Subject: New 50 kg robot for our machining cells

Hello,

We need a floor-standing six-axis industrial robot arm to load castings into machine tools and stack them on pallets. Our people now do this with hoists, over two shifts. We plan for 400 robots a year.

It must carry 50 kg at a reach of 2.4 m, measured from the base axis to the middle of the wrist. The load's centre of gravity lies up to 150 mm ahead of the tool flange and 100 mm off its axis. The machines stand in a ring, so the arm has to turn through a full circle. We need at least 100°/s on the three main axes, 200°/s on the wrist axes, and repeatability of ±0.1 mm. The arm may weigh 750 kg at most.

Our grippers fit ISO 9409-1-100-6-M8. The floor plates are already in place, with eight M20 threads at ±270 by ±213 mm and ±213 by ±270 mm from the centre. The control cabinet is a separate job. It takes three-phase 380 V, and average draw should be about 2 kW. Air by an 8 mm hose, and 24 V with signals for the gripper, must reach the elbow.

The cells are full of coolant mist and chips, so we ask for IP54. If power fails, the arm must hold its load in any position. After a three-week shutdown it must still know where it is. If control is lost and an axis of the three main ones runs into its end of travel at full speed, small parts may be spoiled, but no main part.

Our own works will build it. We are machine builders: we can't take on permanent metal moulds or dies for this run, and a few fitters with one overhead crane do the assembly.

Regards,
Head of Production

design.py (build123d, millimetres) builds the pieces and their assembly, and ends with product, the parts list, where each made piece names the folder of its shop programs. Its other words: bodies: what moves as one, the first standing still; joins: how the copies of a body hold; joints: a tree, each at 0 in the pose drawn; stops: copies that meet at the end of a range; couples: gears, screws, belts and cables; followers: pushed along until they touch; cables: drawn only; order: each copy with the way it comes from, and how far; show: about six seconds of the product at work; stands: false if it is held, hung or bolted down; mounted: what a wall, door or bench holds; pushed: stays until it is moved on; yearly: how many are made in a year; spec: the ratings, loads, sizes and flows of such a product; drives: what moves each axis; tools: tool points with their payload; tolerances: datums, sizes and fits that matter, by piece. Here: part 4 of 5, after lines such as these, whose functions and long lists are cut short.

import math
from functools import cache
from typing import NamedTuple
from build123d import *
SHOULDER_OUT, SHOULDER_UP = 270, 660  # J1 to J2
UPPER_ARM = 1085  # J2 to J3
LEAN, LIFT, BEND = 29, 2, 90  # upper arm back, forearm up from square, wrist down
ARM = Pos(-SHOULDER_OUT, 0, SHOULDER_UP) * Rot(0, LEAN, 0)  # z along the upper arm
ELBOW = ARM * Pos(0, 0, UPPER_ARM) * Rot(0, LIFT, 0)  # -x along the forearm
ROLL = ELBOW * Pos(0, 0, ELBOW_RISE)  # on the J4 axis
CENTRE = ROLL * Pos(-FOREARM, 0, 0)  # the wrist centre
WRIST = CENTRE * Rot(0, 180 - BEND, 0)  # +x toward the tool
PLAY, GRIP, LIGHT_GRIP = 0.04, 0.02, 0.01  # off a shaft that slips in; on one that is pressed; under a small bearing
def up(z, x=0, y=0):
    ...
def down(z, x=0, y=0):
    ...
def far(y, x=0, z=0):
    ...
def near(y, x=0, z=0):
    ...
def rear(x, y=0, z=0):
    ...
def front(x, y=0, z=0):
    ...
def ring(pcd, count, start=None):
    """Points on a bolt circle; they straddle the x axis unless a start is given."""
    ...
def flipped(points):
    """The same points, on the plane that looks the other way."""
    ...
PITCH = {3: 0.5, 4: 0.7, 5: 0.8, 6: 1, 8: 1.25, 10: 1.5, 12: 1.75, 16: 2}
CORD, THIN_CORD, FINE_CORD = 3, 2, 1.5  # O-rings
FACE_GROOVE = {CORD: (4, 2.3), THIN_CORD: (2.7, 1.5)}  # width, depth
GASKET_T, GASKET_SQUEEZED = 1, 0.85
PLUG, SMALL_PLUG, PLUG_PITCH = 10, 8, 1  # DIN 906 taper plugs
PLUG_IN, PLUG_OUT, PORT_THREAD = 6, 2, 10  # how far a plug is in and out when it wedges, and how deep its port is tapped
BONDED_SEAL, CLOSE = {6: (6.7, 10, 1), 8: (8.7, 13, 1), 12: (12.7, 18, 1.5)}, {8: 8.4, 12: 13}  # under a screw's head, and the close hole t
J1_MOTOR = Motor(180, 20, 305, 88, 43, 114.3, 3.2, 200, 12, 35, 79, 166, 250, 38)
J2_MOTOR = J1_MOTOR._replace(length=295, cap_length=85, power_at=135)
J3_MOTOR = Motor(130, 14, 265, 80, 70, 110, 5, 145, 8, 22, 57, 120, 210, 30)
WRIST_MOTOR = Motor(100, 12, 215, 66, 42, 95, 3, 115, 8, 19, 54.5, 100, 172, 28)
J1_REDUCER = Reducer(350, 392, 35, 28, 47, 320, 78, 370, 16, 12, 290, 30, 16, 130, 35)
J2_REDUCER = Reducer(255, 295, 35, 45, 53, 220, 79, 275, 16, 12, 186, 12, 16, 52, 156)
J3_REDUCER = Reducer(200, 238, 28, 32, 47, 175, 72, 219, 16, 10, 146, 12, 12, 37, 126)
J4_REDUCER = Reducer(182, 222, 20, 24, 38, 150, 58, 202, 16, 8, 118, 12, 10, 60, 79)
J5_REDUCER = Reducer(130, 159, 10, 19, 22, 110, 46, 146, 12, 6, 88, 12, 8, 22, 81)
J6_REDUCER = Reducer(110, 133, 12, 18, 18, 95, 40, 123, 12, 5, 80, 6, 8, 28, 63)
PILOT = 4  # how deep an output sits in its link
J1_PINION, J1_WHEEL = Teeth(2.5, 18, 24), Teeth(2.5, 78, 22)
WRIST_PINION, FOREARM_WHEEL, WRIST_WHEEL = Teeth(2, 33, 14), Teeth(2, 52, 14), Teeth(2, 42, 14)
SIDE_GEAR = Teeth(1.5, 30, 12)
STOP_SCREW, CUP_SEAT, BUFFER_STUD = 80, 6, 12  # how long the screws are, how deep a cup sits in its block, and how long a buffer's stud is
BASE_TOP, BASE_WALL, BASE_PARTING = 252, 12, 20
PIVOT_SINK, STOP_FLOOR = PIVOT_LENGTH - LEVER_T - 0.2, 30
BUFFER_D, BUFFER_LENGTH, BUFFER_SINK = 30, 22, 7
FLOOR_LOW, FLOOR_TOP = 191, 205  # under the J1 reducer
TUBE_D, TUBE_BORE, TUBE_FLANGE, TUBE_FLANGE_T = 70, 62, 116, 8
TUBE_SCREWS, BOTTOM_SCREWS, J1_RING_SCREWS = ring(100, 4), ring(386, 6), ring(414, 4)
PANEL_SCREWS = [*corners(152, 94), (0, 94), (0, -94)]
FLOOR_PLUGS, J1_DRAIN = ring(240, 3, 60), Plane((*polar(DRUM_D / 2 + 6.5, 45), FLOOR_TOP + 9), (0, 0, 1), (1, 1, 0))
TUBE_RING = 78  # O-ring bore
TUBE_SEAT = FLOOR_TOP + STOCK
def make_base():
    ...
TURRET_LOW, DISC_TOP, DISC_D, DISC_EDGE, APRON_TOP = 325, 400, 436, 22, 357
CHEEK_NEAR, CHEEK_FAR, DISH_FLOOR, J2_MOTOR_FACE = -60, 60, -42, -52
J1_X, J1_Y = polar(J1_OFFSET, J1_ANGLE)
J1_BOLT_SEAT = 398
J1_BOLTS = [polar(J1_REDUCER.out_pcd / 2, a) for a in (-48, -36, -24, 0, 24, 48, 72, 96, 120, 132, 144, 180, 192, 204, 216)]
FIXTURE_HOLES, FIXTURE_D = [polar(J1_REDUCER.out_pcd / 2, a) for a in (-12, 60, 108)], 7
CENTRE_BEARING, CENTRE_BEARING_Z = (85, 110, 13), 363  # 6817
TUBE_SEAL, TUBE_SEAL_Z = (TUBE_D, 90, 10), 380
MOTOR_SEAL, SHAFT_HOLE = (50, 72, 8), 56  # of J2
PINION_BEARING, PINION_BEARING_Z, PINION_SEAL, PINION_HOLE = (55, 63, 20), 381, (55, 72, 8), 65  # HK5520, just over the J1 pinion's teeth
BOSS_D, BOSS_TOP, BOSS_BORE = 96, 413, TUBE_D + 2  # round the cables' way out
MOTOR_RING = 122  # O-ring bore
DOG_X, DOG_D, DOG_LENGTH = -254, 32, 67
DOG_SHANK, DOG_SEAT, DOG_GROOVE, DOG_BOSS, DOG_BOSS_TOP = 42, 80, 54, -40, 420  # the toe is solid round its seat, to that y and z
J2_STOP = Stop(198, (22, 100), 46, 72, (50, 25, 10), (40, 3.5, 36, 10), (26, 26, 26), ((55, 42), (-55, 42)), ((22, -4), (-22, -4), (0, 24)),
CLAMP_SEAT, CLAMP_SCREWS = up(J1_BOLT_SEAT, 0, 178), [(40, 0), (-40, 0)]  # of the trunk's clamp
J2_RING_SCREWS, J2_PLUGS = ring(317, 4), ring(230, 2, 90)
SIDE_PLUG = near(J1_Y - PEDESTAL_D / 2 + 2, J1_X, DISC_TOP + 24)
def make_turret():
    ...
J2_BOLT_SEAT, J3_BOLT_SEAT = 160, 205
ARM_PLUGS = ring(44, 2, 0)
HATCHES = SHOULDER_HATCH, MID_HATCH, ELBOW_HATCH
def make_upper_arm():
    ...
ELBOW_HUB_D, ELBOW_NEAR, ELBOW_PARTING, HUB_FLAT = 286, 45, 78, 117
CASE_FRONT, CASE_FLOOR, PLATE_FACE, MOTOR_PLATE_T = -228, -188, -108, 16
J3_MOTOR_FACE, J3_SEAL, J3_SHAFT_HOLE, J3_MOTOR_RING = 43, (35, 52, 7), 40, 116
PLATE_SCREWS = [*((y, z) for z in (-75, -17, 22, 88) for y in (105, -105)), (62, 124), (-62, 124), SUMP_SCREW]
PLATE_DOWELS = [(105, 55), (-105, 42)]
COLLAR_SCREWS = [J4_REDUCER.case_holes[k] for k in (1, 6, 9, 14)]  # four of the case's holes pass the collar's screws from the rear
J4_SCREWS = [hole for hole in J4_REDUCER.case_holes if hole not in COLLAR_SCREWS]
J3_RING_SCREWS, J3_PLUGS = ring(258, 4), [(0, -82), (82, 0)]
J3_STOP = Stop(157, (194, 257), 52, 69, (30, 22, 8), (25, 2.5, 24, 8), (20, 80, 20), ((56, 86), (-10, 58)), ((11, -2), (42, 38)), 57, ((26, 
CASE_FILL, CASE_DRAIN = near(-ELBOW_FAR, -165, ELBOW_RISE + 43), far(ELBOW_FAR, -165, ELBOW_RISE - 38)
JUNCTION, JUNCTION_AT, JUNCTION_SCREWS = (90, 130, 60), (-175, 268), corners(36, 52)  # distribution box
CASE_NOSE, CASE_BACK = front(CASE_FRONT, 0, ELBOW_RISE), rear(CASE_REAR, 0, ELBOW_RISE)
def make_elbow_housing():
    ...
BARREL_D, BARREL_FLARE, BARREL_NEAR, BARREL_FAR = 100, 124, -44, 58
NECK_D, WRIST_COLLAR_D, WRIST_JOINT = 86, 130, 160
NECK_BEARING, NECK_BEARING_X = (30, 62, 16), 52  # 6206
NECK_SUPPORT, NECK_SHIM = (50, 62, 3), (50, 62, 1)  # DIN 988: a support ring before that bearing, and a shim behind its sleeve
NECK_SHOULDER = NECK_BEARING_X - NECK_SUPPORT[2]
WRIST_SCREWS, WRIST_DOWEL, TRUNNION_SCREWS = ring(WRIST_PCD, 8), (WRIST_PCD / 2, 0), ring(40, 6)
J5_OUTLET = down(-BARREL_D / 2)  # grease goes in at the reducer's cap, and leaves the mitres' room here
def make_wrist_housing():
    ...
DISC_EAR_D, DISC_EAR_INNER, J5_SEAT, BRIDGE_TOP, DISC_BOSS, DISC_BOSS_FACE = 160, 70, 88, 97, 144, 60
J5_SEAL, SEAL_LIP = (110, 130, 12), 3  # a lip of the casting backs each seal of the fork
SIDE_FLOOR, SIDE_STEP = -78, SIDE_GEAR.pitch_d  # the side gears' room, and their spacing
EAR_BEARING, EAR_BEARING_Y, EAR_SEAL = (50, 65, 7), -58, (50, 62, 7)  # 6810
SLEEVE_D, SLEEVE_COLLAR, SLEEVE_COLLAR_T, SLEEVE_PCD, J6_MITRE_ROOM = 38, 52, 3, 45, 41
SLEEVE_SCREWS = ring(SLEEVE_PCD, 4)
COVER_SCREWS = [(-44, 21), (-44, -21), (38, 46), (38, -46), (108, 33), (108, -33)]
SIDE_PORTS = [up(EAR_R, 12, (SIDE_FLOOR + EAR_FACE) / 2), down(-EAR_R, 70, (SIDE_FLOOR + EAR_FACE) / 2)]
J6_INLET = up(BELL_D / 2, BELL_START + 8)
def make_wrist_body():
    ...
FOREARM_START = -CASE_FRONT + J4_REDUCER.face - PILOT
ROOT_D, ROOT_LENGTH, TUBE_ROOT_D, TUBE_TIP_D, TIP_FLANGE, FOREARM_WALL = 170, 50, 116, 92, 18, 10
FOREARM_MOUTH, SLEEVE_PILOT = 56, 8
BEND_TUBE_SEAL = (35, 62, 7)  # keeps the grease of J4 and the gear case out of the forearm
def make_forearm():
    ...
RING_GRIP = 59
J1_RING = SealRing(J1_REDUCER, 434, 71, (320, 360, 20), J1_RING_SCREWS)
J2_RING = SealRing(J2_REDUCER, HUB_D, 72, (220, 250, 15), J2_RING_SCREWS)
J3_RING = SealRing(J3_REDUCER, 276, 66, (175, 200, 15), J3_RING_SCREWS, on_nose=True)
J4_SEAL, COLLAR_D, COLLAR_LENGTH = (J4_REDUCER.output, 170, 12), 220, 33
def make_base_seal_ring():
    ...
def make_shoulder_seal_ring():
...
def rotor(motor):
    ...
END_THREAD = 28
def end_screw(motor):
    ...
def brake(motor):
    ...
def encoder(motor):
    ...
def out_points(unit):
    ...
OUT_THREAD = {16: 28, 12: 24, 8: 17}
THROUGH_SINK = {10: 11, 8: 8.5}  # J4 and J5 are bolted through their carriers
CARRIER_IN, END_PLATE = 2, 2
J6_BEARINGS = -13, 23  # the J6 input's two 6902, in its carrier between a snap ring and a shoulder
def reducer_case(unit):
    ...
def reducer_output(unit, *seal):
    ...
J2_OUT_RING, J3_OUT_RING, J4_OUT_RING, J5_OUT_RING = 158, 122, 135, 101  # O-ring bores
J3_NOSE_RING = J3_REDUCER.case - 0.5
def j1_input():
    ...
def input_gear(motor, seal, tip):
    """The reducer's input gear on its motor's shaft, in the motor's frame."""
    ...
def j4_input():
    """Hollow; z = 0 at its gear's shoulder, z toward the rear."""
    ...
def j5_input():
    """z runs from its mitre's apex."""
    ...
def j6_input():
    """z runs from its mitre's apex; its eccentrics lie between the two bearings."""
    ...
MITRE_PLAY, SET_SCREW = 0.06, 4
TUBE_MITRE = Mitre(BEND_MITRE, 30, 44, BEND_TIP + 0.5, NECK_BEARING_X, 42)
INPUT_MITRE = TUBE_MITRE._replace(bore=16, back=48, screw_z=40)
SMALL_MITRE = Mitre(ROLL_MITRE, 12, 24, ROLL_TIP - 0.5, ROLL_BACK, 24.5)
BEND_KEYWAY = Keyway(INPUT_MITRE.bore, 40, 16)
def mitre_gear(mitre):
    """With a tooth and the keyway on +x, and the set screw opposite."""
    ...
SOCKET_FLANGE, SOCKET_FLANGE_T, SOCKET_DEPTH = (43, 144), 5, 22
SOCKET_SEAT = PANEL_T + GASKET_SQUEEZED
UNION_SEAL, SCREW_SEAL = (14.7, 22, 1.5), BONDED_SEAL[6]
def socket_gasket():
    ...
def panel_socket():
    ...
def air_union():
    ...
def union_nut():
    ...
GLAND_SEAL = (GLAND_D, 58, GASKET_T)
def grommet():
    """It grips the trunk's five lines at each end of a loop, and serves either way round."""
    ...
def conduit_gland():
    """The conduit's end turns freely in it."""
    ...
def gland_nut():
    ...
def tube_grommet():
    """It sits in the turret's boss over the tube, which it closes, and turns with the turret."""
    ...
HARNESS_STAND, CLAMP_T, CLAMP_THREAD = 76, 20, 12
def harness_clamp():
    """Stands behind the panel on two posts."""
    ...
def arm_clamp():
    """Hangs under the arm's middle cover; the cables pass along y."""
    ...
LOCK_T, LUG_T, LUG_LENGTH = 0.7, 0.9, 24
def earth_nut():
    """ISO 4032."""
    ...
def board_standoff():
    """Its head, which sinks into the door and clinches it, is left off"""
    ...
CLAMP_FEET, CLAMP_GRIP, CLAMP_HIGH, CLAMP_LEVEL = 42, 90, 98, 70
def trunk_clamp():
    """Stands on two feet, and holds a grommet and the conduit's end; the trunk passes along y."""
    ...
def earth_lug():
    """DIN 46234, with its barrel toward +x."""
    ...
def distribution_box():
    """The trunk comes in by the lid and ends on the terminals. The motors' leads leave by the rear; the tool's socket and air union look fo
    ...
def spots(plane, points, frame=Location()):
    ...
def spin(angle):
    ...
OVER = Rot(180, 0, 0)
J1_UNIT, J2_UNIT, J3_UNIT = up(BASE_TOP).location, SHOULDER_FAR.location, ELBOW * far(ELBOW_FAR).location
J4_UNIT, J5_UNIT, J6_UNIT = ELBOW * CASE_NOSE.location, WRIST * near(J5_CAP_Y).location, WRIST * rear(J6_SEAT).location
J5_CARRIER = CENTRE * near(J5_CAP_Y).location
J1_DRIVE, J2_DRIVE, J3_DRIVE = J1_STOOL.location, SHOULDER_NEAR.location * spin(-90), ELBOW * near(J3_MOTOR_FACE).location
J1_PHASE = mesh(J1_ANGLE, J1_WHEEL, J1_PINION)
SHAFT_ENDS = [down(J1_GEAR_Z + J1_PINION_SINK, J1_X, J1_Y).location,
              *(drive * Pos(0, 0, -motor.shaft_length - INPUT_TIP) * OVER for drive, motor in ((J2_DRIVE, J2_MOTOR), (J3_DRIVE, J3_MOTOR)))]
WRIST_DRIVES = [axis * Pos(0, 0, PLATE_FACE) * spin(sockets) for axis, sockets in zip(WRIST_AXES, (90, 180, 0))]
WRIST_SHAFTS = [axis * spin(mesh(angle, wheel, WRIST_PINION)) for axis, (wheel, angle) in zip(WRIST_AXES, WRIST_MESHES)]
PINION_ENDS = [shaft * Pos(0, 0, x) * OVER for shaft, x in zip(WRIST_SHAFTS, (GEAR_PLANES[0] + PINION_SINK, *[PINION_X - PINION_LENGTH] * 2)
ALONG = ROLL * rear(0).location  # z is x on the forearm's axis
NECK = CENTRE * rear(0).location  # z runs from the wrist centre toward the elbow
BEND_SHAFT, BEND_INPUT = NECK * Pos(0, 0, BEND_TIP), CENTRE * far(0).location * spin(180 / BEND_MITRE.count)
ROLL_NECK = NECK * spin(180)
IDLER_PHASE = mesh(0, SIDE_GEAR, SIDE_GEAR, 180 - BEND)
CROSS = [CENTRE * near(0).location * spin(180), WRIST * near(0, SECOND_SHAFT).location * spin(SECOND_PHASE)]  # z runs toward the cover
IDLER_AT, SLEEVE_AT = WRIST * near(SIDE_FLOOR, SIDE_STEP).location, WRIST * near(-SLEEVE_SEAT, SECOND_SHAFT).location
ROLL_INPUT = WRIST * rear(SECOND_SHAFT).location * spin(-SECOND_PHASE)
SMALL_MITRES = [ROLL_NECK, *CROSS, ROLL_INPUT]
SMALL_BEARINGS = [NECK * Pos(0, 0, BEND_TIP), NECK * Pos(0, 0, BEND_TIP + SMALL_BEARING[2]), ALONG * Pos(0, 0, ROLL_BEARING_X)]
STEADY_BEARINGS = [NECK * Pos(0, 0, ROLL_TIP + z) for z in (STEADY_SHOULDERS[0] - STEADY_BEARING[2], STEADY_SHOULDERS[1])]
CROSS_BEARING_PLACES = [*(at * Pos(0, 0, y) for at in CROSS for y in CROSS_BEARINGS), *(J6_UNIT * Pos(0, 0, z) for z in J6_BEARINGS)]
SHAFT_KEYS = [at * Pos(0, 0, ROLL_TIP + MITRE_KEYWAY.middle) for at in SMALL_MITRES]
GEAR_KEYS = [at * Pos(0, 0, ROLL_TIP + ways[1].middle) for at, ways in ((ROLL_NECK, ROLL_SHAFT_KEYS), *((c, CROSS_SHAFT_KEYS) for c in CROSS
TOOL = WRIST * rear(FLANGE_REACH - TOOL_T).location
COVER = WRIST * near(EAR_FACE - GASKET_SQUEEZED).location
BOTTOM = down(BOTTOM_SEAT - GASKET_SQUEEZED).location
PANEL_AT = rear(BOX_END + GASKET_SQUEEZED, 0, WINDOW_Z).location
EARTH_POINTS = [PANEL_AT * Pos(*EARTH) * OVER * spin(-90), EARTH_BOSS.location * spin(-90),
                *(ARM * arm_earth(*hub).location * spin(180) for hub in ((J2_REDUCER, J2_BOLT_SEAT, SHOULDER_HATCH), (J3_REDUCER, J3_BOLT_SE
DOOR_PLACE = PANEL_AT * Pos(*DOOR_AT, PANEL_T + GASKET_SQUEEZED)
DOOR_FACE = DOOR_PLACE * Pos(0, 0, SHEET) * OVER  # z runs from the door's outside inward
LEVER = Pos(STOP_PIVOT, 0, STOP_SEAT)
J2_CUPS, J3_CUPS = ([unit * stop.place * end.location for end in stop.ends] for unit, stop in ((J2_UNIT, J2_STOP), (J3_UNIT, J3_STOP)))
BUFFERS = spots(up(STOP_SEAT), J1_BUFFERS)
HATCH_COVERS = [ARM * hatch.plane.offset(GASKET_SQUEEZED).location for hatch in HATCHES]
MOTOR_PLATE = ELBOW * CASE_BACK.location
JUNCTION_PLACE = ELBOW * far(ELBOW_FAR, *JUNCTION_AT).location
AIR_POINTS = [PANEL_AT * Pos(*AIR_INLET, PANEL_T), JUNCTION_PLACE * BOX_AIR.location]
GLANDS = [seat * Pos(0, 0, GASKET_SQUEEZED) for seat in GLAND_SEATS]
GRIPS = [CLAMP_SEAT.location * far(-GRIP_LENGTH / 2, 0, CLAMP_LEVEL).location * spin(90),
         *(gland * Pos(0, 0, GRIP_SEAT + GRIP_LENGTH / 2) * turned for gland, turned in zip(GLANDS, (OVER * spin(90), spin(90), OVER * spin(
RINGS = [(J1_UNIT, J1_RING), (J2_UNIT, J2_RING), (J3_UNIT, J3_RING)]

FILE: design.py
PLUGS = {
    "base": [*spots(down(FLOOR_LOW), flipped(FLOOR_PLUGS)), J1_DRAIN.offset(-5).location],
    "turret": [SIDE_PLUG.location, *spots(near(DISH_FLOOR, -SHOULDER_OUT, SHOULDER_UP), J2_PLUGS)],
    "upper arm": [at for seat, z in ((J2_BOLT_SEAT, 0), (J3_BOLT_SEAT, UPPER_ARM)) for at in spots(far(seat - 6, 0, z), ARM_PLUGS, ARM)],
    "elbow": [*spots(near(ELBOW_NEAR), J3_PLUGS, ELBOW), ELBOW * CASE_FILL.location, ELBOW * CASE_DRAIN.location],
}
WRIST_PLUGS = [("forearm", CENTRE * J5_OUTLET.offset(-1).location), ("wrist", WRIST * far(J5_CAP_Y + J5_CAP_T).location),
               *(("wrist", WRIST * port.offset(-1).location) for port in (*SIDE_PORTS, J6_INLET)), ("flange", J6_UNIT * Pos(0, 0, J6_REDUCER.face))]
GROOVE_Z, THIN_GROOVE_Z = (-FACE_GROOVE[cord][1] / 2 for cord in (CORD, THIN_CORD))  # an O-ring is squeezed alike from both sides
at_z = lambda frame, z: frame * Pos(0, 0, z)
bolts = lambda frame, z, points: spots(up(z), points, frame)
CLAMP_FIXINGS = [*bolts(PANEL_AT, PANEL_T, HARNESS_POSTS), *bolts(HATCH_COVERS[1], SHEET, ARM_CLAMP_SCREWS)]
lip_of = lambda unit, cover: at_z(unit, cover.height) * OVER
corner_of = lambda face, cord=THIN_CORD: at_z(face, -0.4 * cord)
under = lambda cover: at_z(cover, -(GASKET_T + GASKET_SQUEEZED) / 2)
flange_corners = lambda unit, thick, cord=FINE_CORD: [corner_of(face, cord) for face in (unit, at_z(unit, thick) * OVER)]

if __name__ == "__main__":
    pinion, cross_shaft, side_gear, washer, stop_buffer = make_wrist_pinion(), make_cross_shaft(), make_side_gear(), make_end_washer(), buffer()
    socket, entry, standoff, dowel, spacer = panel_socket(), grommet(), board_standoff(), sleeve(0, 6, 20, 0.6), make_bearing_spacer()
    shoulder_cup, elbow_cup, gland = make_shoulder_crush_cup(), make_elbow_crush_cup(), conduit_gland()
    assembly = Compound(children=[
        make_base(),  # Base-1
        under(BOTTOM) * make_bottom_gasket(),  # Bottom gasket-1
        BOTTOM * make_bottom_plate(),  # Bottom plate-1
        *[at * button_screw(6, 12) for at in bolts(BOTTOM, SHEET, BOTTOM_SCREWS)],  # Bottom plate screw
        under(PANEL_AT) * make_panel_gasket(),  # Panel gasket-1
        PANEL_AT * make_connector_panel(),  # Connector panel-1
        *[at * button_screw(6, 12) for at in bolts(PANEL_AT, PANEL_T, PANEL_SCREWS)],  # Panel screw
        *[under(at) * socket_gasket() for at in bolts(PANEL_AT, SOCKET_SEAT, SOCKETS)],  # Socket gasket
        PANEL_AT * Pos(*SOCKETS[0], SOCKET_SEAT) * socket,  # Power socket-1
        PANEL_AT * Pos(*SOCKETS[1], SOCKET_SEAT) * socket,  # Signal socket-1
        *[at * button_screw(4, 10) for at in bolts(PANEL_AT, SOCKET_SEAT + SOCKET_FLANGE_T, PANEL_CUTS[0].points)],  # Socket screw
        *[at * sleeve(*UNION_SEAL) for at in AIR_POINTS],  # Air union seal
        *[at_z(at, UNION_SEAL[2]) * air_union() for at in AIR_POINTS],  # Air union
        PANEL_AT * Pos(*AIR_INLET) * OVER * union_nut(),  # Air union nut-1
        PANEL_AT * Pos(*EARTH, PANEL_T) * sleeve(*SCREW_SEAL),  # Earth stud seal-1
        PANEL_AT * Pos(*EARTH, PANEL_T + SCREW_SEAL[2]) * button_screw(6, 16),  # Earth stud-1
        *[at * sleeve(6.4, 11, LOCK_T) for at in EARTH_POINTS],  # Earth lock washer
        *[at_z(at, LOCK_T) * earth_lug() for at in EARTH_POINTS],  # Earth lug
        at_z(EARTH_POINTS[0], LOCK_T + LUG_T) * earth_nut(),  # Earth nut-1
        *[at_z(at, LOCK_T + LUG_T) * button_screw(6, 12) for at in EARTH_POINTS[1:]],  # Earth screw
        PANEL_AT * harness_clamp(),  # Harness clamp-1
        HATCH_COVERS[1] * arm_clamp(),  # Arm clamp-1
        *[at * sleeve(*SCREW_SEAL) for at in CLAMP_FIXINGS],  # Clamp screw seal
        *[at_z(at, SCREW_SEAL[2]) * button_screw(6, 12) for at in CLAMP_FIXINGS],  # Clamp screw
        under(DOOR_PLACE) * make_door_gasket(),  # Door gasket-1
        DOOR_PLACE * make_battery_door(),  # Battery door-1
        *[at * button_screw(4, 8) for at in bolts(DOOR_PLACE, SHEET, DOOR_SCREWS)],  # Door screw
        *[at * standoff for at in bolts(DOOR_FACE, 0, BOARD_HOLES)],  # Board standoff
        at_z(DOOR_FACE, STANDOFF[1]) * make_battery_board(),  # Battery board-1
        *[at * button_screw(3, 6) for at in bolts(DOOR_FACE, STANDOFF[1] + BOARD_T, BOARD_HOLES)],  # Board screw
        Pos(0, 0, TUBE_SEAT) * make_cable_tube(),  # Cable tube-1
        Pos(0, 0, TUBE_SEAT + GROOVE_Z) * o_ring(TUBE_RING),  # Cable tube O-ring-1
        *[at * cap_screw(6, 16) for at in spots(up(TUBE_SEAT + TUBE_FLANGE_T), TUBE_SCREWS)],  # Cable tube screw
        Pos(0, 0, TUBE_SEAT) * make_cable_liner(),  # Cable liner-1
        Pos(0, 0, BOSS_TOP) * tube_grommet(),  # Cable tube grommet-1
        at_z(LEVER, 0.1) * make_swinging_stop(),  # Swinging stop-1
        at_z(LEVER, -PIVOT_SINK) * shoulder_screw(),  # Stop pivot-1
        *[at * stop_buffer for at in BUFFERS],  # Stop buffer
        J2_UNIT * J2_STOP.place * make_shoulder_stop_block(),  # Shoulder stop block-1
        *[at * cap_screw(12, STOP_SCREW) for at in bolts(J2_UNIT, J2_STOP.grip, J2_STOP.on_face(J2_STOP.screws))],  # Shoulder stop block screw
        *[at * J2_STOP.pin() for at in bolts(J2_UNIT, -J2_STOP.dowel[2], J2_STOP.on_face(J2_STOP.dowels))],  # Shoulder stop dowel
        J3_UNIT * J3_STOP.place * make_elbow_stop_block(),  # Elbow stop block-1
        *[at * cap_screw(12, STOP_SCREW) for at in bolts(J3_UNIT, J3_STOP.grip, J3_STOP.on_face(J3_STOP.screws))],  # Elbow stop block screw
        *[at * J3_STOP.pin() for at in bolts(J3_UNIT, -J3_STOP.dowel[2], J3_STOP.on_face(J3_STOP.dowels))],  # Elbow stop dowel
        *[at * shoulder_cup for at in J2_CUPS],  # Shoulder crush cup
        *[at_z(at, sum(J2_STOP.cup[2:])) * stud_buffer(J2_STOP) for at in J2_CUPS],  # Shoulder buffer
        *[at * elbow_cup for at in J3_CUPS],  # Elbow crush cup
        *[at_z(at, sum(J3_STOP.cup[2:])) * stud_buffer(J3_STOP) for at in J3_CUPS],  # Elbow buffer
        *[at_z(at, BUFFER_LENGTH - BUFFER_SINK) * cap_screw(6, 25) for at in BUFFERS],  # Buffer screw
        *[at * taper_plug(PLUG) for places in PLUGS.values() for at in places],  # Grease plug
        # J1
        J1_UNIT * reducer_case(J1_REDUCER),  # J1 reducer case-1
        J1_UNIT * reducer_output(J1_REDUCER),  # J1 reducer output-1
        J1_UNIT * j1_input(),  # J1 reducer input-1
        corner_of(J1_UNIT) * o_ring(J1_REDUCER.case, THIN_CORD),  # J1 case O-ring-1
        *[at * cap_screw(12, 55) for at in bolts(J1_UNIT, J1_REDUCER.thick, J1_REDUCER.case_holes)],  # J1 case screw
        corner_of(J1_UNIT * OVER) * o_ring(J1_REDUCER.flange, THIN_CORD),  # J1 flange O-ring-1
        J1_UNIT * make_base_seal_ring(),  # Base seal ring-1
        *[at * cap_screw(6, 70) for unit, cover in RINGS for at in bolts(unit, RING_GRIP, cover.screws)],  # Seal ring screw
        lip_of(J1_UNIT, J1_RING) * lip_seal(J1_RING.seal),  # J1 lip seal-1
        Pos(0, 0, J1_GEAR_Z) * make_centre_gear(),  # Centre gear-1
        *[at * cap_screw(6, 25) for at in spots(up(J1_GEAR_Z + J1_WHEEL.width - CENTRE_SINK), CENTRE_SCREWS)],  # Centre gear screw
        Pos(0, 0, CENTRE_BEARING_Z) * inner_ring(CENTRE_BEARING),  # Centre bearing inner ring-1
        Pos(0, 0, CENTRE_BEARING_Z) * outer_ring(CENTRE_BEARING),  # Centre bearing outer ring-1
        down(TUBE_SEAL_Z + TUBE_SEAL[2]).location * lip_seal(TUBE_SEAL),  # Cable tube seal-1
        make_turret(),  # Turret-1
        *[at * cap_screw(16, 90) for at in spots(up(J1_BOLT_SEAT), J1_BOLTS)],  # Turret bolt
        *[at * sleeve(0, FIXTURE_D + 0.6, 10, 0.5) for at in spots(down(DISC_TOP), flipped(FIXTURE_HOLES))],  # Blanking plug
        CLAMP_SEAT.location * trunk_clamp(),  # Trunk clamp-1
        *[at * cap_screw(6, 100) for at in spots(CLAMP_SEAT.offset(CLAMP_GRIP), CLAMP_SCREWS)],  # Trunk clamp screw
        down(TURRET_LOW, DOG_X).location * make_stop_dog(),  # Stop dog-1
        near(2 - DOG_SHANK / 2 - 20, DOG_X, TURRET_LOW + DOG_GROOVE).location * set_screw(8, 20),  # Stop dog screw-1
        J1_DRIVE * stator(J1_MOTOR),  # J1 motor stator-1
        J1_DRIVE * spin(J1_PHASE) * rotor(J1_MOTOR),  # J1 motor rotor-1
        J1_DRIVE * brake(J1_MOTOR),  # J1 motor brake-1
        J1_DRIVE * encoder(J1_MOTOR),  # J1 motor encoder-1
        Pos(J1_X, J1_Y, J1_GEAR_Z) * spin(J1_PHASE) * make_swivel_pinion(),  # Swivel pinion-1
        *[at * sleeve(*BONDED_SEAL[12]) for at in SHAFT_ENDS[:2]],  # Main shaft screw seal
        at_z(SHAFT_ENDS[0], BONDED_SEAL[12][2]) * cap_screw(12, 90),  # Swivel pinion screw-1
        *[at * cap_screw(12, 40) for drive in (J1_DRIVE, J2_DRIVE) for at in bolts(drive, J1_MOTOR.plate, ring(J1_MOTOR.pcd, 4))],  # Main motor screw
        *[at_z(drive, GROOVE_Z) * o_ring(MOTOR_RING) for drive in (J1_DRIVE, J2_DRIVE)],  # Main motor O-ring
        at_z(J1_DRIVE, -J1_MOTOR.pilot_length - 7) * OVER * lip_seal(PINION_SEAL),  # Pinion seal-1
        Pos(J1_X, J1_Y, PINION_BEARING_Z) * sleeve(PINION_BEARING[0] + PLAY, *PINION_BEARING[1:], 0.8),  # Pinion bearing-1
        at_z(J2_DRIVE, -J2_MOTOR.pilot_length - 7) * OVER * lip_seal(MOTOR_SEAL),  # Main motor seal-1
        # J2
        J2_UNIT * reducer_case(J2_REDUCER),  # J2 reducer case-1
        J2_UNIT * spin(LEAN) * reducer_output(J2_REDUCER, J2_OUT_RING),  # J2 reducer output-1
        J2_DRIVE * input_gear(J2_MOTOR, MOTOR_SEAL, 34),  # J2 reducer input gear-1
        at_z(SHAFT_ENDS[1], BONDED_SEAL[12][2]) * cap_screw(12, 70),  # J2 input gear screw-1
        corner_of(J2_UNIT) * o_ring(J2_REDUCER.case, THIN_CORD),  # J2 case O-ring-1
        at_z(J2_UNIT, J2_REDUCER.face + GROOVE_Z) * o_ring(J2_OUT_RING),  # J2 output O-ring-1
        *[at * cap_screw(12, 55) for at in bolts(J2_UNIT, J2_REDUCER.thick, J2_REDUCER.case_holes)],  # J2 case screw
        corner_of(J2_UNIT * OVER) * o_ring(J2_REDUCER.flange, THIN_CORD),  # J2 flange O-ring-1
        J2_UNIT * make_shoulder_seal_ring(),  # Shoulder seal ring-1
        lip_of(J2_UNIT, J2_RING) * lip_seal(J2_RING.seal),  # J2 lip seal-1
        J2_DRIVE * stator(J2_MOTOR),  # J2 motor stator-1
        J2_DRIVE * rotor(J2_MOTOR),  # J2 motor rotor-1
        J2_DRIVE * brake(J2_MOTOR),  # J2 motor brake-1
        J2_DRIVE * encoder(J2_MOTOR),  # J2 motor encoder-1
        ARM * make_upper_arm(),  # Upper arm-1
        *[at * cap_screw(16, 45) for at in spots(far(J2_BOLT_SEAT), J2_REDUCER.out_holes, ARM)],  # Shoulder bolt
        under(HATCH_COVERS[0]) * make_shoulder_gasket(),  # Shoulder gasket-1
        under(HATCH_COVERS[1]) * make_arm_gasket(),  # Arm gasket-1
        under(HATCH_COVERS[2]) * make_elbow_gasket(),  # Elbow gasket-1
        HATCH_COVERS[0] * make_shoulder_cover(),  # Shoulder cover-1
        HATCH_COVERS[1] * make_arm_cover(),  # Arm cover-1
        HATCH_COVERS[2] * make_elbow_cover(),  # Elbow cover-1
        *[at * button_screw(6, 12) for cover, hatch in zip(HATCH_COVERS, HATCHES) for at in bolts(cover, SHEET, hatch.points)],  # Arm cover screw
        *[under(at) * sleeve(*GLAND_SEAL) for at in GLANDS],  # Gland gasket
        *[at * gland for at in GLANDS],  # Conduit gland
        *[cover * OVER * gland_nut() for cover in HATCH_COVERS[::2]],  # Gland nut
        *[at * entry for at in GRIPS],  # Cable grommet
        # J3
        J3_UNIT * reducer_case(J3_REDUCER),  # J3 reducer case-1
        J3_UNIT * spin(-LIFT) * reducer_output(J3_REDUCER, J3_OUT_RING),  # J3 reducer output-1
        J3_DRIVE * input_gear(J3_MOTOR, J3_SEAL, 24),  # J3 reducer input gear-1
        SHAFT_ENDS[2] * sleeve(*BONDED_SEAL[8]),  # J3 shaft screw seal-1
        at_z(SHAFT_ENDS[2], BONDED_SEAL[8][2]) * cap_screw(8, 70),  # J3 input gear screw-1
        corner_of(J3_UNIT) * o_ring(J3_REDUCER.case, THIN_CORD),  # J3 case O-ring-1
        at_z(J3_UNIT, J3_REDUCER.face + GROOVE_Z) * o_ring(J3_OUT_RING),  # J3 output O-ring-1
        *[at * cap_screw(10, 50) for at in bolts(J3_UNIT, J3_REDUCER.thick, J3_REDUCER.case_holes)],  # J3 case screw
        at_z(J3_UNIT, J3_RING.nose_ring) * o_ring(J3_NOSE_RING, THIN_CORD),  # J3 nose O-ring-1
        J3_UNIT * make_elbow_seal_ring(),  # Elbow seal ring-1
        lip_of(J3_UNIT, J3_RING) * lip_seal(J3_RING.seal),  # J3 lip seal-1
        *[at * cap_screw(12, 40) for at in spots(far(J3_BOLT_SEAT, 0, UPPER_ARM), J3_REDUCER.out_holes, ARM)],  # Elbow bolt
        ELBOW * make_elbow_housing(),  # Elbow housing-1
        J3_DRIVE * stator(J3_MOTOR),  # J3 motor stator-1
        J3_DRIVE * rotor(J3_MOTOR),  # J3 motor rotor-1
        J3_DRIVE * brake(J3_MOTOR),  # J3 motor brake-1
        J3_DRIVE * encoder(J3_MOTOR),  # J3 motor encoder-1
        *[at * cap_screw(8, 25) for at in bolts(J3_DRIVE, J3_MOTOR.plate, ring(J3_MOTOR.pcd, 4))],  # J3 motor screw
        at_z(J3_DRIVE, GROOVE_Z) * o_ring(J3_MOTOR_RING),  # J3 motor O-ring-1
        at_z(J3_DRIVE, -J3_MOTOR.pilot_length - 7) * OVER * lip_seal(J3_SEAL),  # J3 motor seal-1
        JUNCTION_PLACE * distribution_box(),  # Distribution box-1
        *[at * cap_screw(5, 16) for at in bolts(JUNCTION_PLACE, 8, JUNCTION_SCREWS)],  # Distribution box screw
        # the wrist's motors and their gears
        MOTOR_PLATE * make_motor_plate(),  # Motor plate-1
        *[at * dowel for at in spots(CASE_BACK.offset(-10), PLATE_DOWELS, ELBOW)],  # Motor plate dowel
        *[at * cap_screw(6, 20) for at in bolts(MOTOR_PLATE, MOTOR_PLATE_T - MOTOR_PLATE_SINK, PLATE_SCREWS)],  # Motor plate screw
        *[at_z(at, GROOVE_Z - WRIST_MOTOR.pilot_length) * o_ring(WRIST_MOTOR_RING) for at in WRIST_DRIVES],  # Wrist motor O-ring
        *[at * stator(WRIST_MOTOR) for at in WRIST_DRIVES],  # Wrist motor stator
        *[at_z(at, PLATE_FACE) * rotor(WRIST_MOTOR) for at in WRIST_SHAFTS],  # Wrist motor rotor
        *[at * brake(WRIST_MOTOR) for at in WRIST_DRIVES],  # Wrist motor brake
        *[at * encoder(WRIST_MOTOR) for at in WRIST_DRIVES],  # Wrist motor encoder
        *[at * cap_screw(8, 25) for drive in WRIST_DRIVES for at in bolts(drive, WRIST_MOTOR.plate, ring(WRIST_MOTOR.pcd, 4))],  # Wrist motor screw
        at_z(WRIST_SHAFTS[0], GEAR_PLANES[0]) * make_forearm_pinion(),  # Forearm pinion-1
        at_z(WRIST_SHAFTS[1], PINION_X - PINION_LENGTH) * pinion,  # Wrist pinion-1
        at_z(WRIST_SHAFTS[2], PINION_X) * OVER * pinion,  # Wrist pinion-2
        *[at * washer for at in PINION_ENDS],  # End washer
        *[at_z(at, SHEET) * cap_screw(6, 25) for at in PINION_ENDS],  # Pinion screw with thread lock
        at_z(ALONG, GEAR_PLANES[0]) * make_forearm_gear(),  # Forearm gear-1
        at_z(ALONG, GEAR_PLANES[1]) * make_bend_gear(),  # Bend gear-1
        at_z(ALONG, GEAR_PLANES[2] + WRIST_WHEEL.width) * spin(180) * OVER * make_roll_gear(),  # Roll gear-1
        at_z(ALONG, GEAR_PLANES[0] + WRIST_WHEEL.width) * circlip(55),  # Forearm gear circlip-1
        at_z(ALONG, GEAR_PLANES[1] + WRIST_WHEEL.width) * circlip(30),  # Bend gear circlip-1
        *[at * circlip(12) for at in (at_z(ALONG, ROLL_GEAR_END), *(at_z(c, SIDE_GEAR_Y + SIDE_GEAR.width) for c in CROSS))],  # Gear circlip
        # J4 and the forearm
        J4_UNIT * reducer_case(J4_REDUCER),  # J4 reducer case-1
        J4_UNIT * reducer_output(J4_REDUCER, J4_OUT_RING),  # J4 reducer output-1
        at_z(ALONG, GEAR_PLANES[0]) * j4_input(),  # J4 reducer input-1
        *[at * cap_screw(8, 30) for at in bolts(J4_UNIT, J4_REDUCER.thick - THROUGH_SINK[8], J4_SCREWS)],  # J4 case screw
        *[at * o_ring(J4_REDUCER.case, THIN_CORD) for at in flange_corners(J4_UNIT, J4_REDUCER.thick, THIN_CORD)],  # J4 case O-ring
        at_z(J4_UNIT, J4_REDUCER.face + GROOVE_Z) * o_ring(J4_OUT_RING),  # J4 output O-ring-1
        at_z(J4_UNIT, J4_REDUCER.thick) * make_forearm_collar(),  # Forearm collar-1
        *[at * sleeve(*SCREW_SEAL) for at in spots(rear(CASE_FLOOR - 7), COLLAR_SCREWS, ROLL)],  # Collar screw seal
        *[at * cap_screw(6, 65) for at in spots(rear(CASE_FLOOR - 7 + SCREW_SEAL[2]), COLLAR_SCREWS, ROLL)],  # Collar screw
        at_z(J4_UNIT, J4_REDUCER.thick + COLLAR_LENGTH) * OVER * lip_seal(J4_SEAL),  # J4 lip seal-1
        ROLL * front(-FOREARM_START).location * make_forearm(),  # Forearm-1
        *[at * cap_screw(10, 90) for at in spots(down(-J4_REDUCER.back + CARRIER_IN + THROUGH_SINK[10]), J4_REDUCER.out_holes, J4_UNIT)],  # Forearm bolt
        BEND_SHAFT * make_bend_tube(),  # Bend tube-1
        at_z(ROLL_NECK, ROLL_TIP) * make_roll_shaft(),  # Roll shaft-1
        *[at_z(BEND_SHAFT, way.middle) * parallel_key(30, TUBE_KEY) for way in BEND_TUBE_KEYS],  # Tube key
        *[at * parallel_key(12, MITRE_KEY) for at in SHAFT_KEYS],  # Shaft key
        *[at * parallel_key(12, GEAR_KEY) for at in GEAR_KEYS],  # Gear key
        ROLL * front(-FOREARM_START - PILOT - BEND_TUBE_SEAL[2] - 1).location * OVER * lip_seal(BEND_TUBE_SEAL),  # Bend tube seal-1
        at_z(ALONG, TUBE_BEARING_X) * inner_ring(TUBE_BEARING),  # Tube bearing inner ring-1
        at_z(ALONG, TUBE_BEARING_X) * outer_ring(TUBE_BEARING),  # Tube bearing outer ring-1
        at_z(NECK, NECK_BEARING_X) * inner_ring(NECK_BEARING),  # Neck bearing inner ring-1
        at_z(NECK, NECK_BEARING_X) * outer_ring(NECK_BEARING),  # Neck bearing outer ring-1
        *[at * inner_ring(SMALL_BEARING) for at in SMALL_BEARINGS],  # Shaft bearing inner ring
        *[at * outer_ring(SMALL_BEARING) for at in SMALL_BEARINGS],  # Shaft bearing outer ring
        *[at * inner_ring(CROSS_BEARING) for at in CROSS_BEARING_PLACES],  # Mitre bearing inner ring
        *[at * outer_ring(CROSS_BEARING) for at in CROSS_BEARING_PLACES],  # Mitre bearing outer ring
        *[at * inner_ring(STEADY_BEARING) for at in STEADY_BEARINGS],  # Steady bearing inner ring
        *[at * outer_ring(STEADY_BEARING) for at in STEADY_BEARINGS],  # Steady bearing outer ring
        at_z(ALONG, ROLL_BEARING_X - WAVE_SPRING[2]) * wave_spring(),  # Wave spring-1
        *[at * sleeve(*SHIM) for at in (*(at_z(m, ROLL_BACK) for m in SMALL_MITRES), at_z(ALONG, GEAR_PLANES[2] - SHIM[2]))],  # Shim ring
        at_z(BEND_INPUT, INPUT_MITRE.back) * sleeve(*BEND_SHIM),  # Bend mitre shim-1
        at_z(BEND_INPUT, BEND_KEYWAY.middle) * parallel_key(BEND_KEYWAY.shaft, BEND_KEYWAY.length),  # Bend mitre key-1
        at_z(NECK, NECK_SHOULDER) * sleeve(*NECK_SUPPORT),  # Neck support ring-1
        at_z(NECK, WRIST_JOINT + SLEEVE_PILOT) * sleeve(*NECK_SHIM),  # Neck shim-1
        NECK * Pos(*WRIST_DOWEL, WRIST_JOINT - 10) * dowel,  # Wrist dowel-1
        corner_of(at_z(NECK, WRIST_JOINT)) * o_ring(NECK_BEARING[1], THIN_CORD),  # Neck O-ring-1
        at_z(NECK, NECK_SLEEVE_X) * make_neck_sleeve(),  # Neck sleeve-1
        at_z(NECK, NECK_SLEEVE_X + NECK_SEAL_SEAT) * OVER * lip_seal(NECK_SEAL),  # Neck seal-1
        at_z(NECK, ROLL_SEAL_X) * OVER * lip_seal(ROLL_SEAL),  # Roll shaft seal-1
        # J5
        CENTRE * make_wrist_housing(),  # Wrist housing-1
        *[at * cap_screw(8, 30) for at in bolts(NECK, WRIST_JOINT + TIP_FLANGE, WRIST_SCREWS)],  # Wrist screw
        NECK * mitre_gear(TUBE_MITRE),  # Tube mitre gear-1

        BEND_INPUT * mitre_gear(INPUT_MITRE),  # Bend mitre gear-1
        *[at * mitre_gear(SMALL_MITRE) for at in SMALL_MITRES],  # Roll mitre gear
        *[at * m.screw_plane.location * set_screw(SET_SCREW, 5) for at, m in ((NECK, TUBE_MITRE), *((at, SMALL_MITRE) for at in SMALL_MITRES))],  # Mitre set screw
        BEND_INPUT * INPUT_MITRE.screw_plane.location * set_screw(SET_SCREW, 12),  # Bend mitre set screw-1
        J5_UNIT * reducer_case(J5_REDUCER),  # J5 reducer case-1
        J5_CARRIER * reducer_output(J5_REDUCER, J5_OUT_RING, THIN_CORD),  # J5 reducer output-1
        at_z(J5_CARRIER, J5_REDUCER.face + THIN_GROOVE_Z) * o_ring(J5_OUT_RING, THIN_CORD),  # J5 output O-ring-1
        *[at * o_ring(J5_REDUCER.case, FINE_CORD) for at in flange_corners(J5_UNIT, J5_REDUCER.thick)],  # J5 case O-ring
        BEND_INPUT * j5_input(),  # J5 reducer input-1
        *[at * cap_screw(8, 70) for at in spots(down(-J5_REDUCER.back + CARRIER_IN + THROUGH_SINK[8]), J5_REDUCER.out_holes, J5_CARRIER)],  # J5 output screw
        WRIST * far(DISC_BOSS_FACE + SEAL_LIP).location * lip_seal(J5_SEAL),  # J5 lip seal-1
        WRIST * far(J5_CAP_Y).location * make_bend_reducer_cap(),  # Bend reducer cap-1
        *[at * taper_plug(SMALL_PLUG) for _, at in WRIST_PLUGS],  # Wrist grease plug
        *[at * cap_screw(6, 30) for at in spots(far(J5_CAP_Y + J5_CAP_RIM - 3), J5_REDUCER.case_holes, WRIST)],  # J5 case screw
        WRIST * make_wrist_body(),  # Wrist body-1
        at_z(CROSS[0], -BARREL_NEAR) * make_trunnion(),  # Trunnion-1
        *[at * cap_screw(4, 40) for at in bolts(CROSS[0], TRUNNION_END - TRUNNION_SINK, TRUNNION_SCREWS)],  # Trunnion screw
        at_z(CROSS[0], -EAR_BEARING_Y) * inner_ring(EAR_BEARING),  # Ear bearing inner ring-1
        at_z(CROSS[0], -EAR_BEARING_Y) * outer_ring(EAR_BEARING),  # Ear bearing outer ring-1
        at_z(CROSS[0], -EAR_BEARING_Y - 0.5 - EAR_SEAL[2]) * lip_seal(EAR_SEAL),  # Ear lip seal-1
        # J6
        *[at_z(at, ROLL_TIP) * cross_shaft for at in CROSS],  # Cross shaft
        *[at_z(at, CROSS_BEARINGS[2] - BEARING_GAP) * spacer for at in CROSS],  # Bearing spacer
        *[at * bore_circlip(CROSS_BEARING[1]) for at in (*(at_z(c, CROSS_CLIP) for c in CROSS), at_z(J6_UNIT, J6_BEARINGS[0]) * OVER)],  # Bearing circlip
        SLEEVE_AT * make_bearing_sleeve(),  # Bearing sleeve-1
        *[at * button_screw(3, 10) for at in bolts(SLEEVE_AT, SLEEVE_COLLAR_T, SLEEVE_SCREWS)],  # Bearing sleeve screw
        *[at_z(at, SIDE_GEAR_Y) * side_gear for at in CROSS],  # Side gear
        IDLER_AT * make_idler_pin(),  # Idler pin-1
        at_z(IDLER_AT, IDLER_END - IDLER_SINK) * cap_screw(6, 30),  # Idler pin screw-1
        at_z(IDLER_AT, IDLER_SEAT) * inner_ring(IDLER_BEARING),  # Idler bearing inner ring-1
        at_z(IDLER_AT, IDLER_SEAT) * outer_ring(IDLER_BEARING),  # Idler bearing outer ring-1
        at_z(IDLER_AT, SIDE_GEAR_Y + SIDE_FLOOR) * spin(IDLER_PHASE) * make_idler_gear(),  # Idler gear-1
        at_z(IDLER_AT, IDLER_SEAT + IDLER_BEARING[2]) * circlip(IDLER_BEARING[0]),  # Idler circlip-1
        at_z(IDLER_AT, IDLER_SEAT - IDLER_CLIP[1]) * bore_circlip(IDLER_BEARING[1]),  # Idler bearing circlip-1
        under(COVER) * make_wrist_gasket(),  # Wrist gasket-1
        COVER * make_wrist_cover(),  # Wrist cover-1
        *[at * button_screw(4, 12) for at in bolts(COVER, COVER_T - COVER_SINK, COVER_SCREWS)],  # Wrist cover screw
        J6_UNIT * reducer_case(J6_REDUCER),  # J6 reducer case-1
        J6_UNIT * reducer_output(J6_REDUCER),  # J6 reducer output-1
        *[at * o_ring(J6_REDUCER.case, FINE_CORD) for at in flange_corners(J6_UNIT, J6_REDUCER.thick)],  # J6 case O-ring
        ROLL_INPUT * j6_input(),  # J6 reducer input-1
        at_z(J6_UNIT, J6_REDUCER.thick) * make_flange_reducer_cap(),  # Flange reducer cap-1
        *[at * cap_screw(5, 35) for at in bolts(J6_UNIT, J6_REDUCER.thick + J6_CAP_T - 6, J6_REDUCER.case_holes)],  # J6 case screw
        at_z(J6_UNIT, J6_REDUCER.thick + J6_CAP_T - 3) * OVER * lip_seal(J6_SEAL),  # J6 lip seal-1
        TOOL * make_tool_flange(),  # Tool flange-1
        *[at * cap_screw(8, 25) for at in bolts(TOOL, TOOL_T - TOOL_SINK, J6_BOLTS)],  # Tool flange screw
    ])


# ================================================================ the product
PIECES, BODIES, COPIES = {}, {}, {}


def piece(name, carried_by, entry):
    """Lists a piece; carried_by names the body of each copy."""
    PIECES[name] = entry
    COPIES[name] = [f"{name}-{k + 1}" for k in range(len(carried_by))]
    for copy, body in zip(COPIES[name], carried_by):
        BODIES.setdefault(body, []).append(copy)


def made(name, material, finish, *carried_by, **more):
    piece(name, carried_by, {"folder": name.lower().replace(" ", "_"), "material": material, "finish": finish, **more})


def bought(name, what, *carried_by, **more):
    piece(name, carried_by, {"bought": what, **more})


def screws(name, what, count, body, finish="blackened steel"):
    bought(name, what, *([body] * count if isinstance(body, str) else [b for b in body for _ in range(count)]), finish=finish)


def bearing(name, what, pairs, **more):
    bought(name + " inner ring", what, *(inner for inner, _ in pairs), **more)
    bought(name + " outer ring", what, *(outer for _, outer in pairs), **more)


def seal(name, size, *carried_by, series="DIN 3760"):
    bought(name, "rotary shaft lip seal {} {} x {} x {}".format(series, *size), *carried_by, material="rubber FKM", finish="black rubber")


def female(size, points, top, bottom, pitch=None):
    return [{"male": False, "d": size, "pitch": pitch or PITCH[size], "from": [x, y, top], "to": [x, y, bottom]} for x, y in points]


def male(size, length, pitch=None):
    return [{"male": True, "d": size, "pitch": pitch or PITCH[size], "from": [0, 0, 0], "to": [0, 0, -length]}]


def bonded_seal(name, size, *carried_by):
    bought(name, "bonded seal M{}, {} x {} x {}".format(size, *BONDED_SEAL[size]), *carried_by, material="steel", finish=BRIGHT)


def grease_plug(name, size, *carried_by):
    bought(name, f"taper screw plug DIN 906 M{size} x {PLUG_PITCH}, hexagon socket", *carried_by, material="steel", finish=BRIGHT, threads=male(size, PLUG_IN, PLUG_PITCH))


def servo(name, motor, what, kg, link, rotors):
    what = f"AC servo motor {what}, 17-bit multi-turn absolute encoder, PTC thermal protector"
    black = {"material": "aluminium", "finish": "#1c1c1e paint"}
    bought(name + " motor stator", what, *[link] * len(rotors), grams=kg * 620, **black)
    bought(name + " motor rotor", what, *rotors, grams=kg * 260, material="steel", finish="steel",
           threads=female(end_screw(motor), [(0, 0)], -motor.shaft_length, END_THREAD - motor.shaft_length))
    bought(name + " motor brake", what, *[link] * len(rotors), grams=kg * 100, material="steel", finish="zinc steel")
    bought(name + " motor encoder", what, *[link] * len(rotors), grams=kg * 20, **black)


def reducer(name, unit, what, kg, case, output, shaft, part="input", **more):
    what, steel = f"cycloidal reducer {what}, ratio {unit.ratio}:1, with angular-contact main bearings", {"material": "steel", "finish": "steel"}
    threads = {} if unit in (J4_REDUCER, J5_REDUCER) else {"threads": female(unit.out_bolt, out_points(unit), unit.face, unit.face - OUT_THREAD[unit.out_bolt])}
    if unit is J6_REDUCER:
        threads["threads"] += female(SMALL_PLUG, [(0, 0)], unit.face, unit.face - SMALL_PLUG, PLUG_PITCH)
    bought(name + " reducer case", what, case, grams=kg * 330, **{**steel, **({"finish": WHITE} if unit in (J4_REDUCER, J5_REDUCER) else {})})
    bought(name + " reducer output", what, output, grams=kg * 630, **steel, **threads)
    bought(f"{name} reducer {part}", what, shaft, **steel, **more)


def mitre(name, gear, *carried_by):
    plane = gear.screw_plane
    thread = {"male": False, "d": SET_SCREW, "pitch": PITCH[SET_SCREW], "from": list(plane.offset((gear.hub - gear.bore) / 2 - gear.screw_length).origin),
              "to": list(plane.offset(-gear.screw_length).origin)}
    bought(name, f"mitre gear, hardened and ground, module {gear.teeth.module}, {gear.teeth.count} teeth, bore {gear.bore}",
           *carried_by, material="steel", finish="steel", threads=[thread])


# Between casting and machining, an outside heat treater stress-relieves the iron and brings the A356 to T6; the routes leave that step out
IRON, CAST_ALLOY, ALLOY, ACETAL = "ductile iron", "aluminium A356", "aluminium 6061-T6", "acetal (POM)"
MILD_STEEL, FOLDING_ALLOY = "structural steel S355", "aluminium 6063-T6"
GEAR_STEEL, SHAFT_STEEL, STEEL, SHEET_STEEL, RUBBER = "case-hardening steel 16MnCr5", "alloy steel 42CrMo4", "steel C45", "steel DC01", "rubber NBR"
WHITE, BRIGHT, BLACKENED = "#f4f4f2 paint", "zinc steel", "blackened steel"
CLIP = {"material": "spring steel", "finish": BLACKENED, "flexible": True}

made("Base", IRON, WHITE, "base")
made("Bottom plate", SHEET_STEEL, WHITE, "base")
made("Panel gasket", RUBBER, "black rubber", "base")
made("Connector panel", SHEET_STEEL, WHITE, "base")
made("Battery door", SHEET_STEEL, WHITE, "base")
made("Battery board", "FR4", "green", "base")
made("Cable tube", IRON, "steel", "base")
made("Swinging stop", SHAFT_STEEL, WHITE, "swinging stop")
made("Base seal ring", CAST_ALLOY, WHITE, "base")
made("Centre gear", GEAR_STEEL, "steel", "J1 input")
made("Turret", IRON, WHITE, "turret")
made("Stop dog", MILD_STEEL, WHITE, "turret")
made("Swivel pinion", GEAR_STEEL, "steel", "J1 rotor")
made("Shoulder seal ring", CAST_ALLOY, WHITE, "turret")
made("Upper arm", IRON, WHITE, "upper arm")
made("Shoulder cover", SHEET_STEEL, WHITE, "upper arm")
made("Arm cover", SHEET_STEEL, WHITE, "upper arm")
made("Elbow cover", SHEET_STEEL, WHITE, "upper arm")
made("Elbow seal ring", CAST_ALLOY, WHITE, "elbow")
made("Elbow housing", CAST_ALLOY, WHITE, "elbow")
made("Motor plate", ALLOY, WHITE, "elbow")
made("Forearm pinion", GEAR_STEEL, "steel", "J4 rotor")
made("Wrist pinion", GEAR_STEEL, "steel", "J5 rotor", "J6 rotor")
made("End washer", SHEET_STEEL, BRIGHT, "J4 rotor", "J5 rotor", "J6 rotor")
made("Forearm gear", GEAR_STEEL, "steel", "J4 input")
made("Bend gear", GEAR_STEEL, "steel", "bend tube")
made("Roll gear", GEAR_STEEL, "steel", "roll shaft")
made("Forearm collar", CAST_ALLOY, WHITE, "elbow")
made("Forearm", CAST_ALLOY, WHITE, "forearm")
made("Bend tube", SHAFT_STEEL, "steel", "bend tube")
made("Roll shaft", SHAFT_STEEL, "steel", "roll shaft")
made("Neck sleeve", ALLOY, "aluminium", "forearm")
made("Wrist housing", CAST_ALLOY, WHITE, "forearm")
made("Trunnion", SHAFT_STEEL, "steel", "forearm")
made("Wrist body", CAST_ALLOY, WHITE, "wrist")
made("Bend reducer cap", ALLOY, WHITE, "wrist")
made("Cross shaft", SHAFT_STEEL, "steel", "first cross shaft", "second cross shaft")
made("Bearing sleeve", ALLOY, "aluminium", "wrist")
made("Side gear", GEAR_STEEL, "steel", "first cross shaft", "second cross shaft")
made("Idler pin", SHAFT_STEEL, "steel", "wrist")
made("Idler gear", GEAR_STEEL, "steel", "idler")
made("Wrist gasket", RUBBER, "black rubber", "wrist")
made("Wrist cover", ALLOY, "#0a62b8 paint", "wrist")
made("Flange reducer cap", ALLOY, WHITE, "wrist")
made("Tool flange", SHAFT_STEEL, BLACKENED, "flange")
made("Cable liner", ACETAL, "black plastic", "base")
made("Bearing spacer", STEEL, "steel", "forearm", "wrist")
made("Shoulder stop block", MILD_STEEL, WHITE, "turret")
made("Elbow stop block", MILD_STEEL, WHITE, "elbow")
made("Bottom gasket", RUBBER, "black rubber", "base")
made("Door gasket", RUBBER, "black rubber", "base")
made("Shoulder gasket", RUBBER, "black rubber", "upper arm")
made("Arm gasket", RUBBER, "black rubber", "upper arm")
made("Elbow gasket", RUBBER, "black rubber", "upper arm")
made("Shoulder crush cup", FOLDING_ALLOY, "aluminium", "turret", "turret")
made("Elbow crush cup", FOLDING_ALLOY, "aluminium", "elbow", "elbow")

servo("J1", J1_MOTOR, "4.4 kW, 28 N m, 3000 rpm at most, 180 flange, 24 V brake 40 N m", 24, "turret", ["J1 rotor"])
servo("J2", J2_MOTOR, "5.5 kW, 35 N m, 3000 rpm at most, 180 flange, 24 V brake 50 N m", 27, "turret", ["J2 rotor"])
servo("J3", J3_MOTOR, "3 kW, 15 N m, 3000 rpm at most, 130 flange, 24 V brake 20 N m", 14, "elbow", ["J3 rotor"])
servo("Wrist", WRIST_MOTOR, "1.5 kW, 4.8 N m, 5000 rpm at most, 100 flange, shaft seal, 24 V brake 8 N m", 6, "elbow", ["J4 rotor", "J5 rotor", "J6 rotor"])
reducer("J1", J1_REDUCER, "hollow, 392 across, rated 3136 N m", 72, "base", "turret", "J1 input",
        threads=female(6, CENTRE_SCREWS, J1_INPUT_TOP - BASE_TOP, J1_INPUT_TOP - BASE_TOP - 16))
reducer("J2", J2_REDUCER, "size 380N, rated 3724 N m", 44, "turret", "upper arm", "J2 rotor", "input gear")
reducer("J3", J3_REDUCER, "size 160N, rated 1600 N m", 22, "elbow", "upper arm", "J3 rotor", "input gear")
reducer("J4", J4_REDUCER, "hollow, size 50C, 222 across, rated 490 N m, tilting moment 1764 N m and 3528 momentary", 14.6, "elbow", "forearm", "J4 input")
reducer("J5", J5_REDUCER, "159 across, rated 412 N m, input shaft on bearings of its own", 6.3, "wrist", "forearm", "J5 input")
reducer("J6", J6_REDUCER, "133 across, rated 245 N m, with seats for its input shaft's two bearings", 3.8, "wrist", "flange", "J6 input")
mitre("Tube mitre gear", TUBE_MITRE, "bend tube")
mitre("Bend mitre gear", INPUT_MITRE, "J5 input")
ROLL_TRAIN = "roll shaft", "first cross shaft", "second cross shaft", "J6 input"
mitre("Roll mitre gear", SMALL_MITRE, *ROLL_TRAIN)

bearing("Centre bearing", "deep groove ball bearing 6817 C3, 85 x 110 x 13", [("J1 input", "turret")], material="steel")
bearing("Tube bearing", "deep groove ball bearing 6806, 30 x 42 x 7", [("bend tube", "J4 input")], material="steel")
bearing("Neck bearing", "deep groove ball bearing 6206-2RS, 30 x 62 x 16", [("bend tube", "forearm")], material="steel")
bearing("Ear bearing", "deep groove ball bearing 6810 C3, 50 x 65 x 7", [("forearm", "wrist")], material="steel")
bearing("Shaft bearing", "deep groove ball bearing 6802-2RS, 15 x 24 x 5", [("roll shaft", "bend tube")] * 3, material="steel")
bearing("Steady bearing", "deep groove ball bearing 6702-2RS, 15 x 21 x 4", [("roll shaft", "bend tube")] * 2, material="steel")
bearing("Mitre bearing", "deep groove ball bearing 6902 C3, 15 x 28 x 7", [("first cross shaft", "forearm")] * 4 + [("second cross shaft", "wrist")] * 4 + [("J6 input", "flange")] * 2,
        material="steel")
bought("Pinion bearing", "drawn cup needle roller bearing HK5520, 55 x 63 x 20", "turret", material="steel", grams=78)
bearing("Idler bearing", "BEARING 6002", [("wrist", "idler")])
seal("J1 lip seal", J1_RING.seal, "base")
seal("J2 lip seal", J2_RING.seal, "turret")
seal("J3 lip seal", J3_RING.seal, "elbow", series="TC")
seal("J4 lip seal", J4_SEAL, "elbow", series="TC")
seal("J5 lip seal", J5_SEAL, "wrist")
seal("J6 lip seal", J6_SEAL, "wrist", series="TC")
seal("Ear lip seal", EAR_SEAL, "wrist", series="TC")
seal("Cable tube seal", TUBE_SEAL, "turret")
seal("Pinion seal", PINION_SEAL, "turret")
seal("Main motor seal", MOTOR_SEAL, "turret")
seal("Bend tube seal", BEND_TUBE_SEAL, "forearm")
seal("Neck seal", NECK_SEAL, "forearm")
seal("Roll shaft seal", ROLL_SEAL, "bend tube", series="VC")
seal("J3 motor seal", J3_SEAL, "elbow")
# Grease plugs, the wrist motors' screws, the turret's seat on the J1 output, the trunnion's seat and the motor plate's have anaerobic sealant, which isn't drawn
for name, bore, cord, *carried_by in (
        ("Cable tube", TUBE_RING, CORD, "base"), ("Main motor", MOTOR_RING, CORD, "turret", "turret"), ("J3 motor", J3_MOTOR_RING, CORD, "elbow"),
        ("J2 output", J2_OUT_RING, CORD, "upper arm"), ("J3 output", J3_OUT_RING, CORD, "upper arm"),
        ("J1 case", J1_REDUCER.case, THIN_CORD, "base"), ("J2 case", J2_REDUCER.case, THIN_CORD, "turret"), ("J3 case", J3_REDUCER.case, THIN_CORD, "elbow"),
        ("J1 flange", J1_REDUCER.flange, THIN_CORD, "base"), ("J2 flange", J2_REDUCER.flange, THIN_CORD, "turret"),
        ("J3 nose", J3_NOSE_RING, THIN_CORD, "elbow"),
        ("J4 case", J4_REDUCER.case, THIN_CORD, "elbow", "elbow"), ("J4 output", J4_OUT_RING, CORD, "forearm"),
        ("Neck", NECK_BEARING[1], THIN_CORD, "forearm"),
        ("Wrist motor", WRIST_MOTOR_RING, CORD, "elbow", "elbow", "elbow"), ("J5 output", J5_OUT_RING, THIN_CORD, "forearm"),
        ("J5 case", J5_REDUCER.case, FINE_CORD, "wrist", "wrist"), ("J6 case", J6_REDUCER.case, FINE_CORD, "wrist", "wrist")):
    bought(name + " O-ring", f"ORING {bore}x{cord}", *carried_by, material=RUBBER)

PAD = {"material": "polyurethane", "finish": "#d8d8d4 plastic"}
bought("Stop buffer", "polyurethane stop buffer 30 x 22, 90 Shore A, with a steel seat for an M6 screw", "base", "base", grams=22, **PAD)
for name, stop, body, grams in (("Shoulder", J2_STOP, "turret", 100), ("Elbow", J3_STOP, "elbow", 35)):
    bought(name + " buffer", "polyurethane stop buffer {} x {}, 90 Shore A, on a steel disc with an M{} stud".format(*stop.buffer), body, body,
           grams=grams, threads=male(stop.buffer[2], BUFFER_STUD), **PAD)
    bought(name + " stop dowel", "hardened dowel pin ISO 8734 {} x {}".format(*stop.dowel), body, body, material="steel")
bought("Stop pivot", "shoulder screw ISO 7379 16 x 40, M12", "base", material="steel", finish=BLACKENED, threads=male(12, 18))
grease_plug("Grease plug", PLUG, *(body for body, places in PLUGS.items() for _ in places))
grease_plug("Wrist grease plug", SMALL_PLUG, *(body for body, _ in WRIST_PLUGS))
bought("Blanking plug", "rubber blanking plug for a 7 mm hole", *["turret"] * len(FIXTURE_HOLES), material=RUBBER, finish="white plastic")
bought("Air union seal", "bonded seal M14, 14.7 x 22 x 1.5", "base", "elbow", material="steel", finish=BRIGHT)
bonded_seal("Collar screw seal", 6, *["elbow"] * len(COLLAR_SCREWS))
bonded_seal("Main shaft screw seal", 12, "J1 rotor", "J2 rotor")
bonded_seal("J3 shaft screw seal", 8, "J3 rotor")
bought("Trunk clamp", "split holder for conduit NW 36 and a cable grommet, on two feet", "turret", material="PA6", finish="black plastic")
bought("Harness clamp", "split nine-way cable clamp with strain relief, on two M6 posts", "base", material="PA6", finish="black plastic",
       threads=female(6, HARNESS_POSTS, 0, -CLAMP_THREAD))
bought("Arm clamp", "split four-way cable clamp with strain relief and M6 inserts", "upper arm", material="PA6", finish="black plastic",
       threads=female(6, ARM_CLAMP_SCREWS, 0, -CLAMP_THREAD))
bonded_seal("Clamp screw seal", 6, "base", "base", "upper arm", "upper arm")
bought("Shim ring", "shim ring DIN 988 12 x 18 x 1", *ROLL_TRAIN, "roll shaft", material="steel")
bought("Bend mitre shim", "shim ring DIN 988 16 x 22 x 1", "J5 input", material="steel")
bought("Neck support ring", "support ring DIN 988 S 50 x 62 x 3", "forearm", material="steel")
bought("Neck shim", "shim ring DIN 988 50 x 62 x 1, chosen at assembly to clamp the neck bearing", "forearm", material="steel")
bought("Wave spring", "wave spring for a bearing of 24, free height 3.6, 67 N at 1.6", "bend tube", **CLIP)
bought("Socket gasket", "flange gasket for a bulkhead socket of size 24 B", "base", "base", material=RUBBER, finish="black rubber")
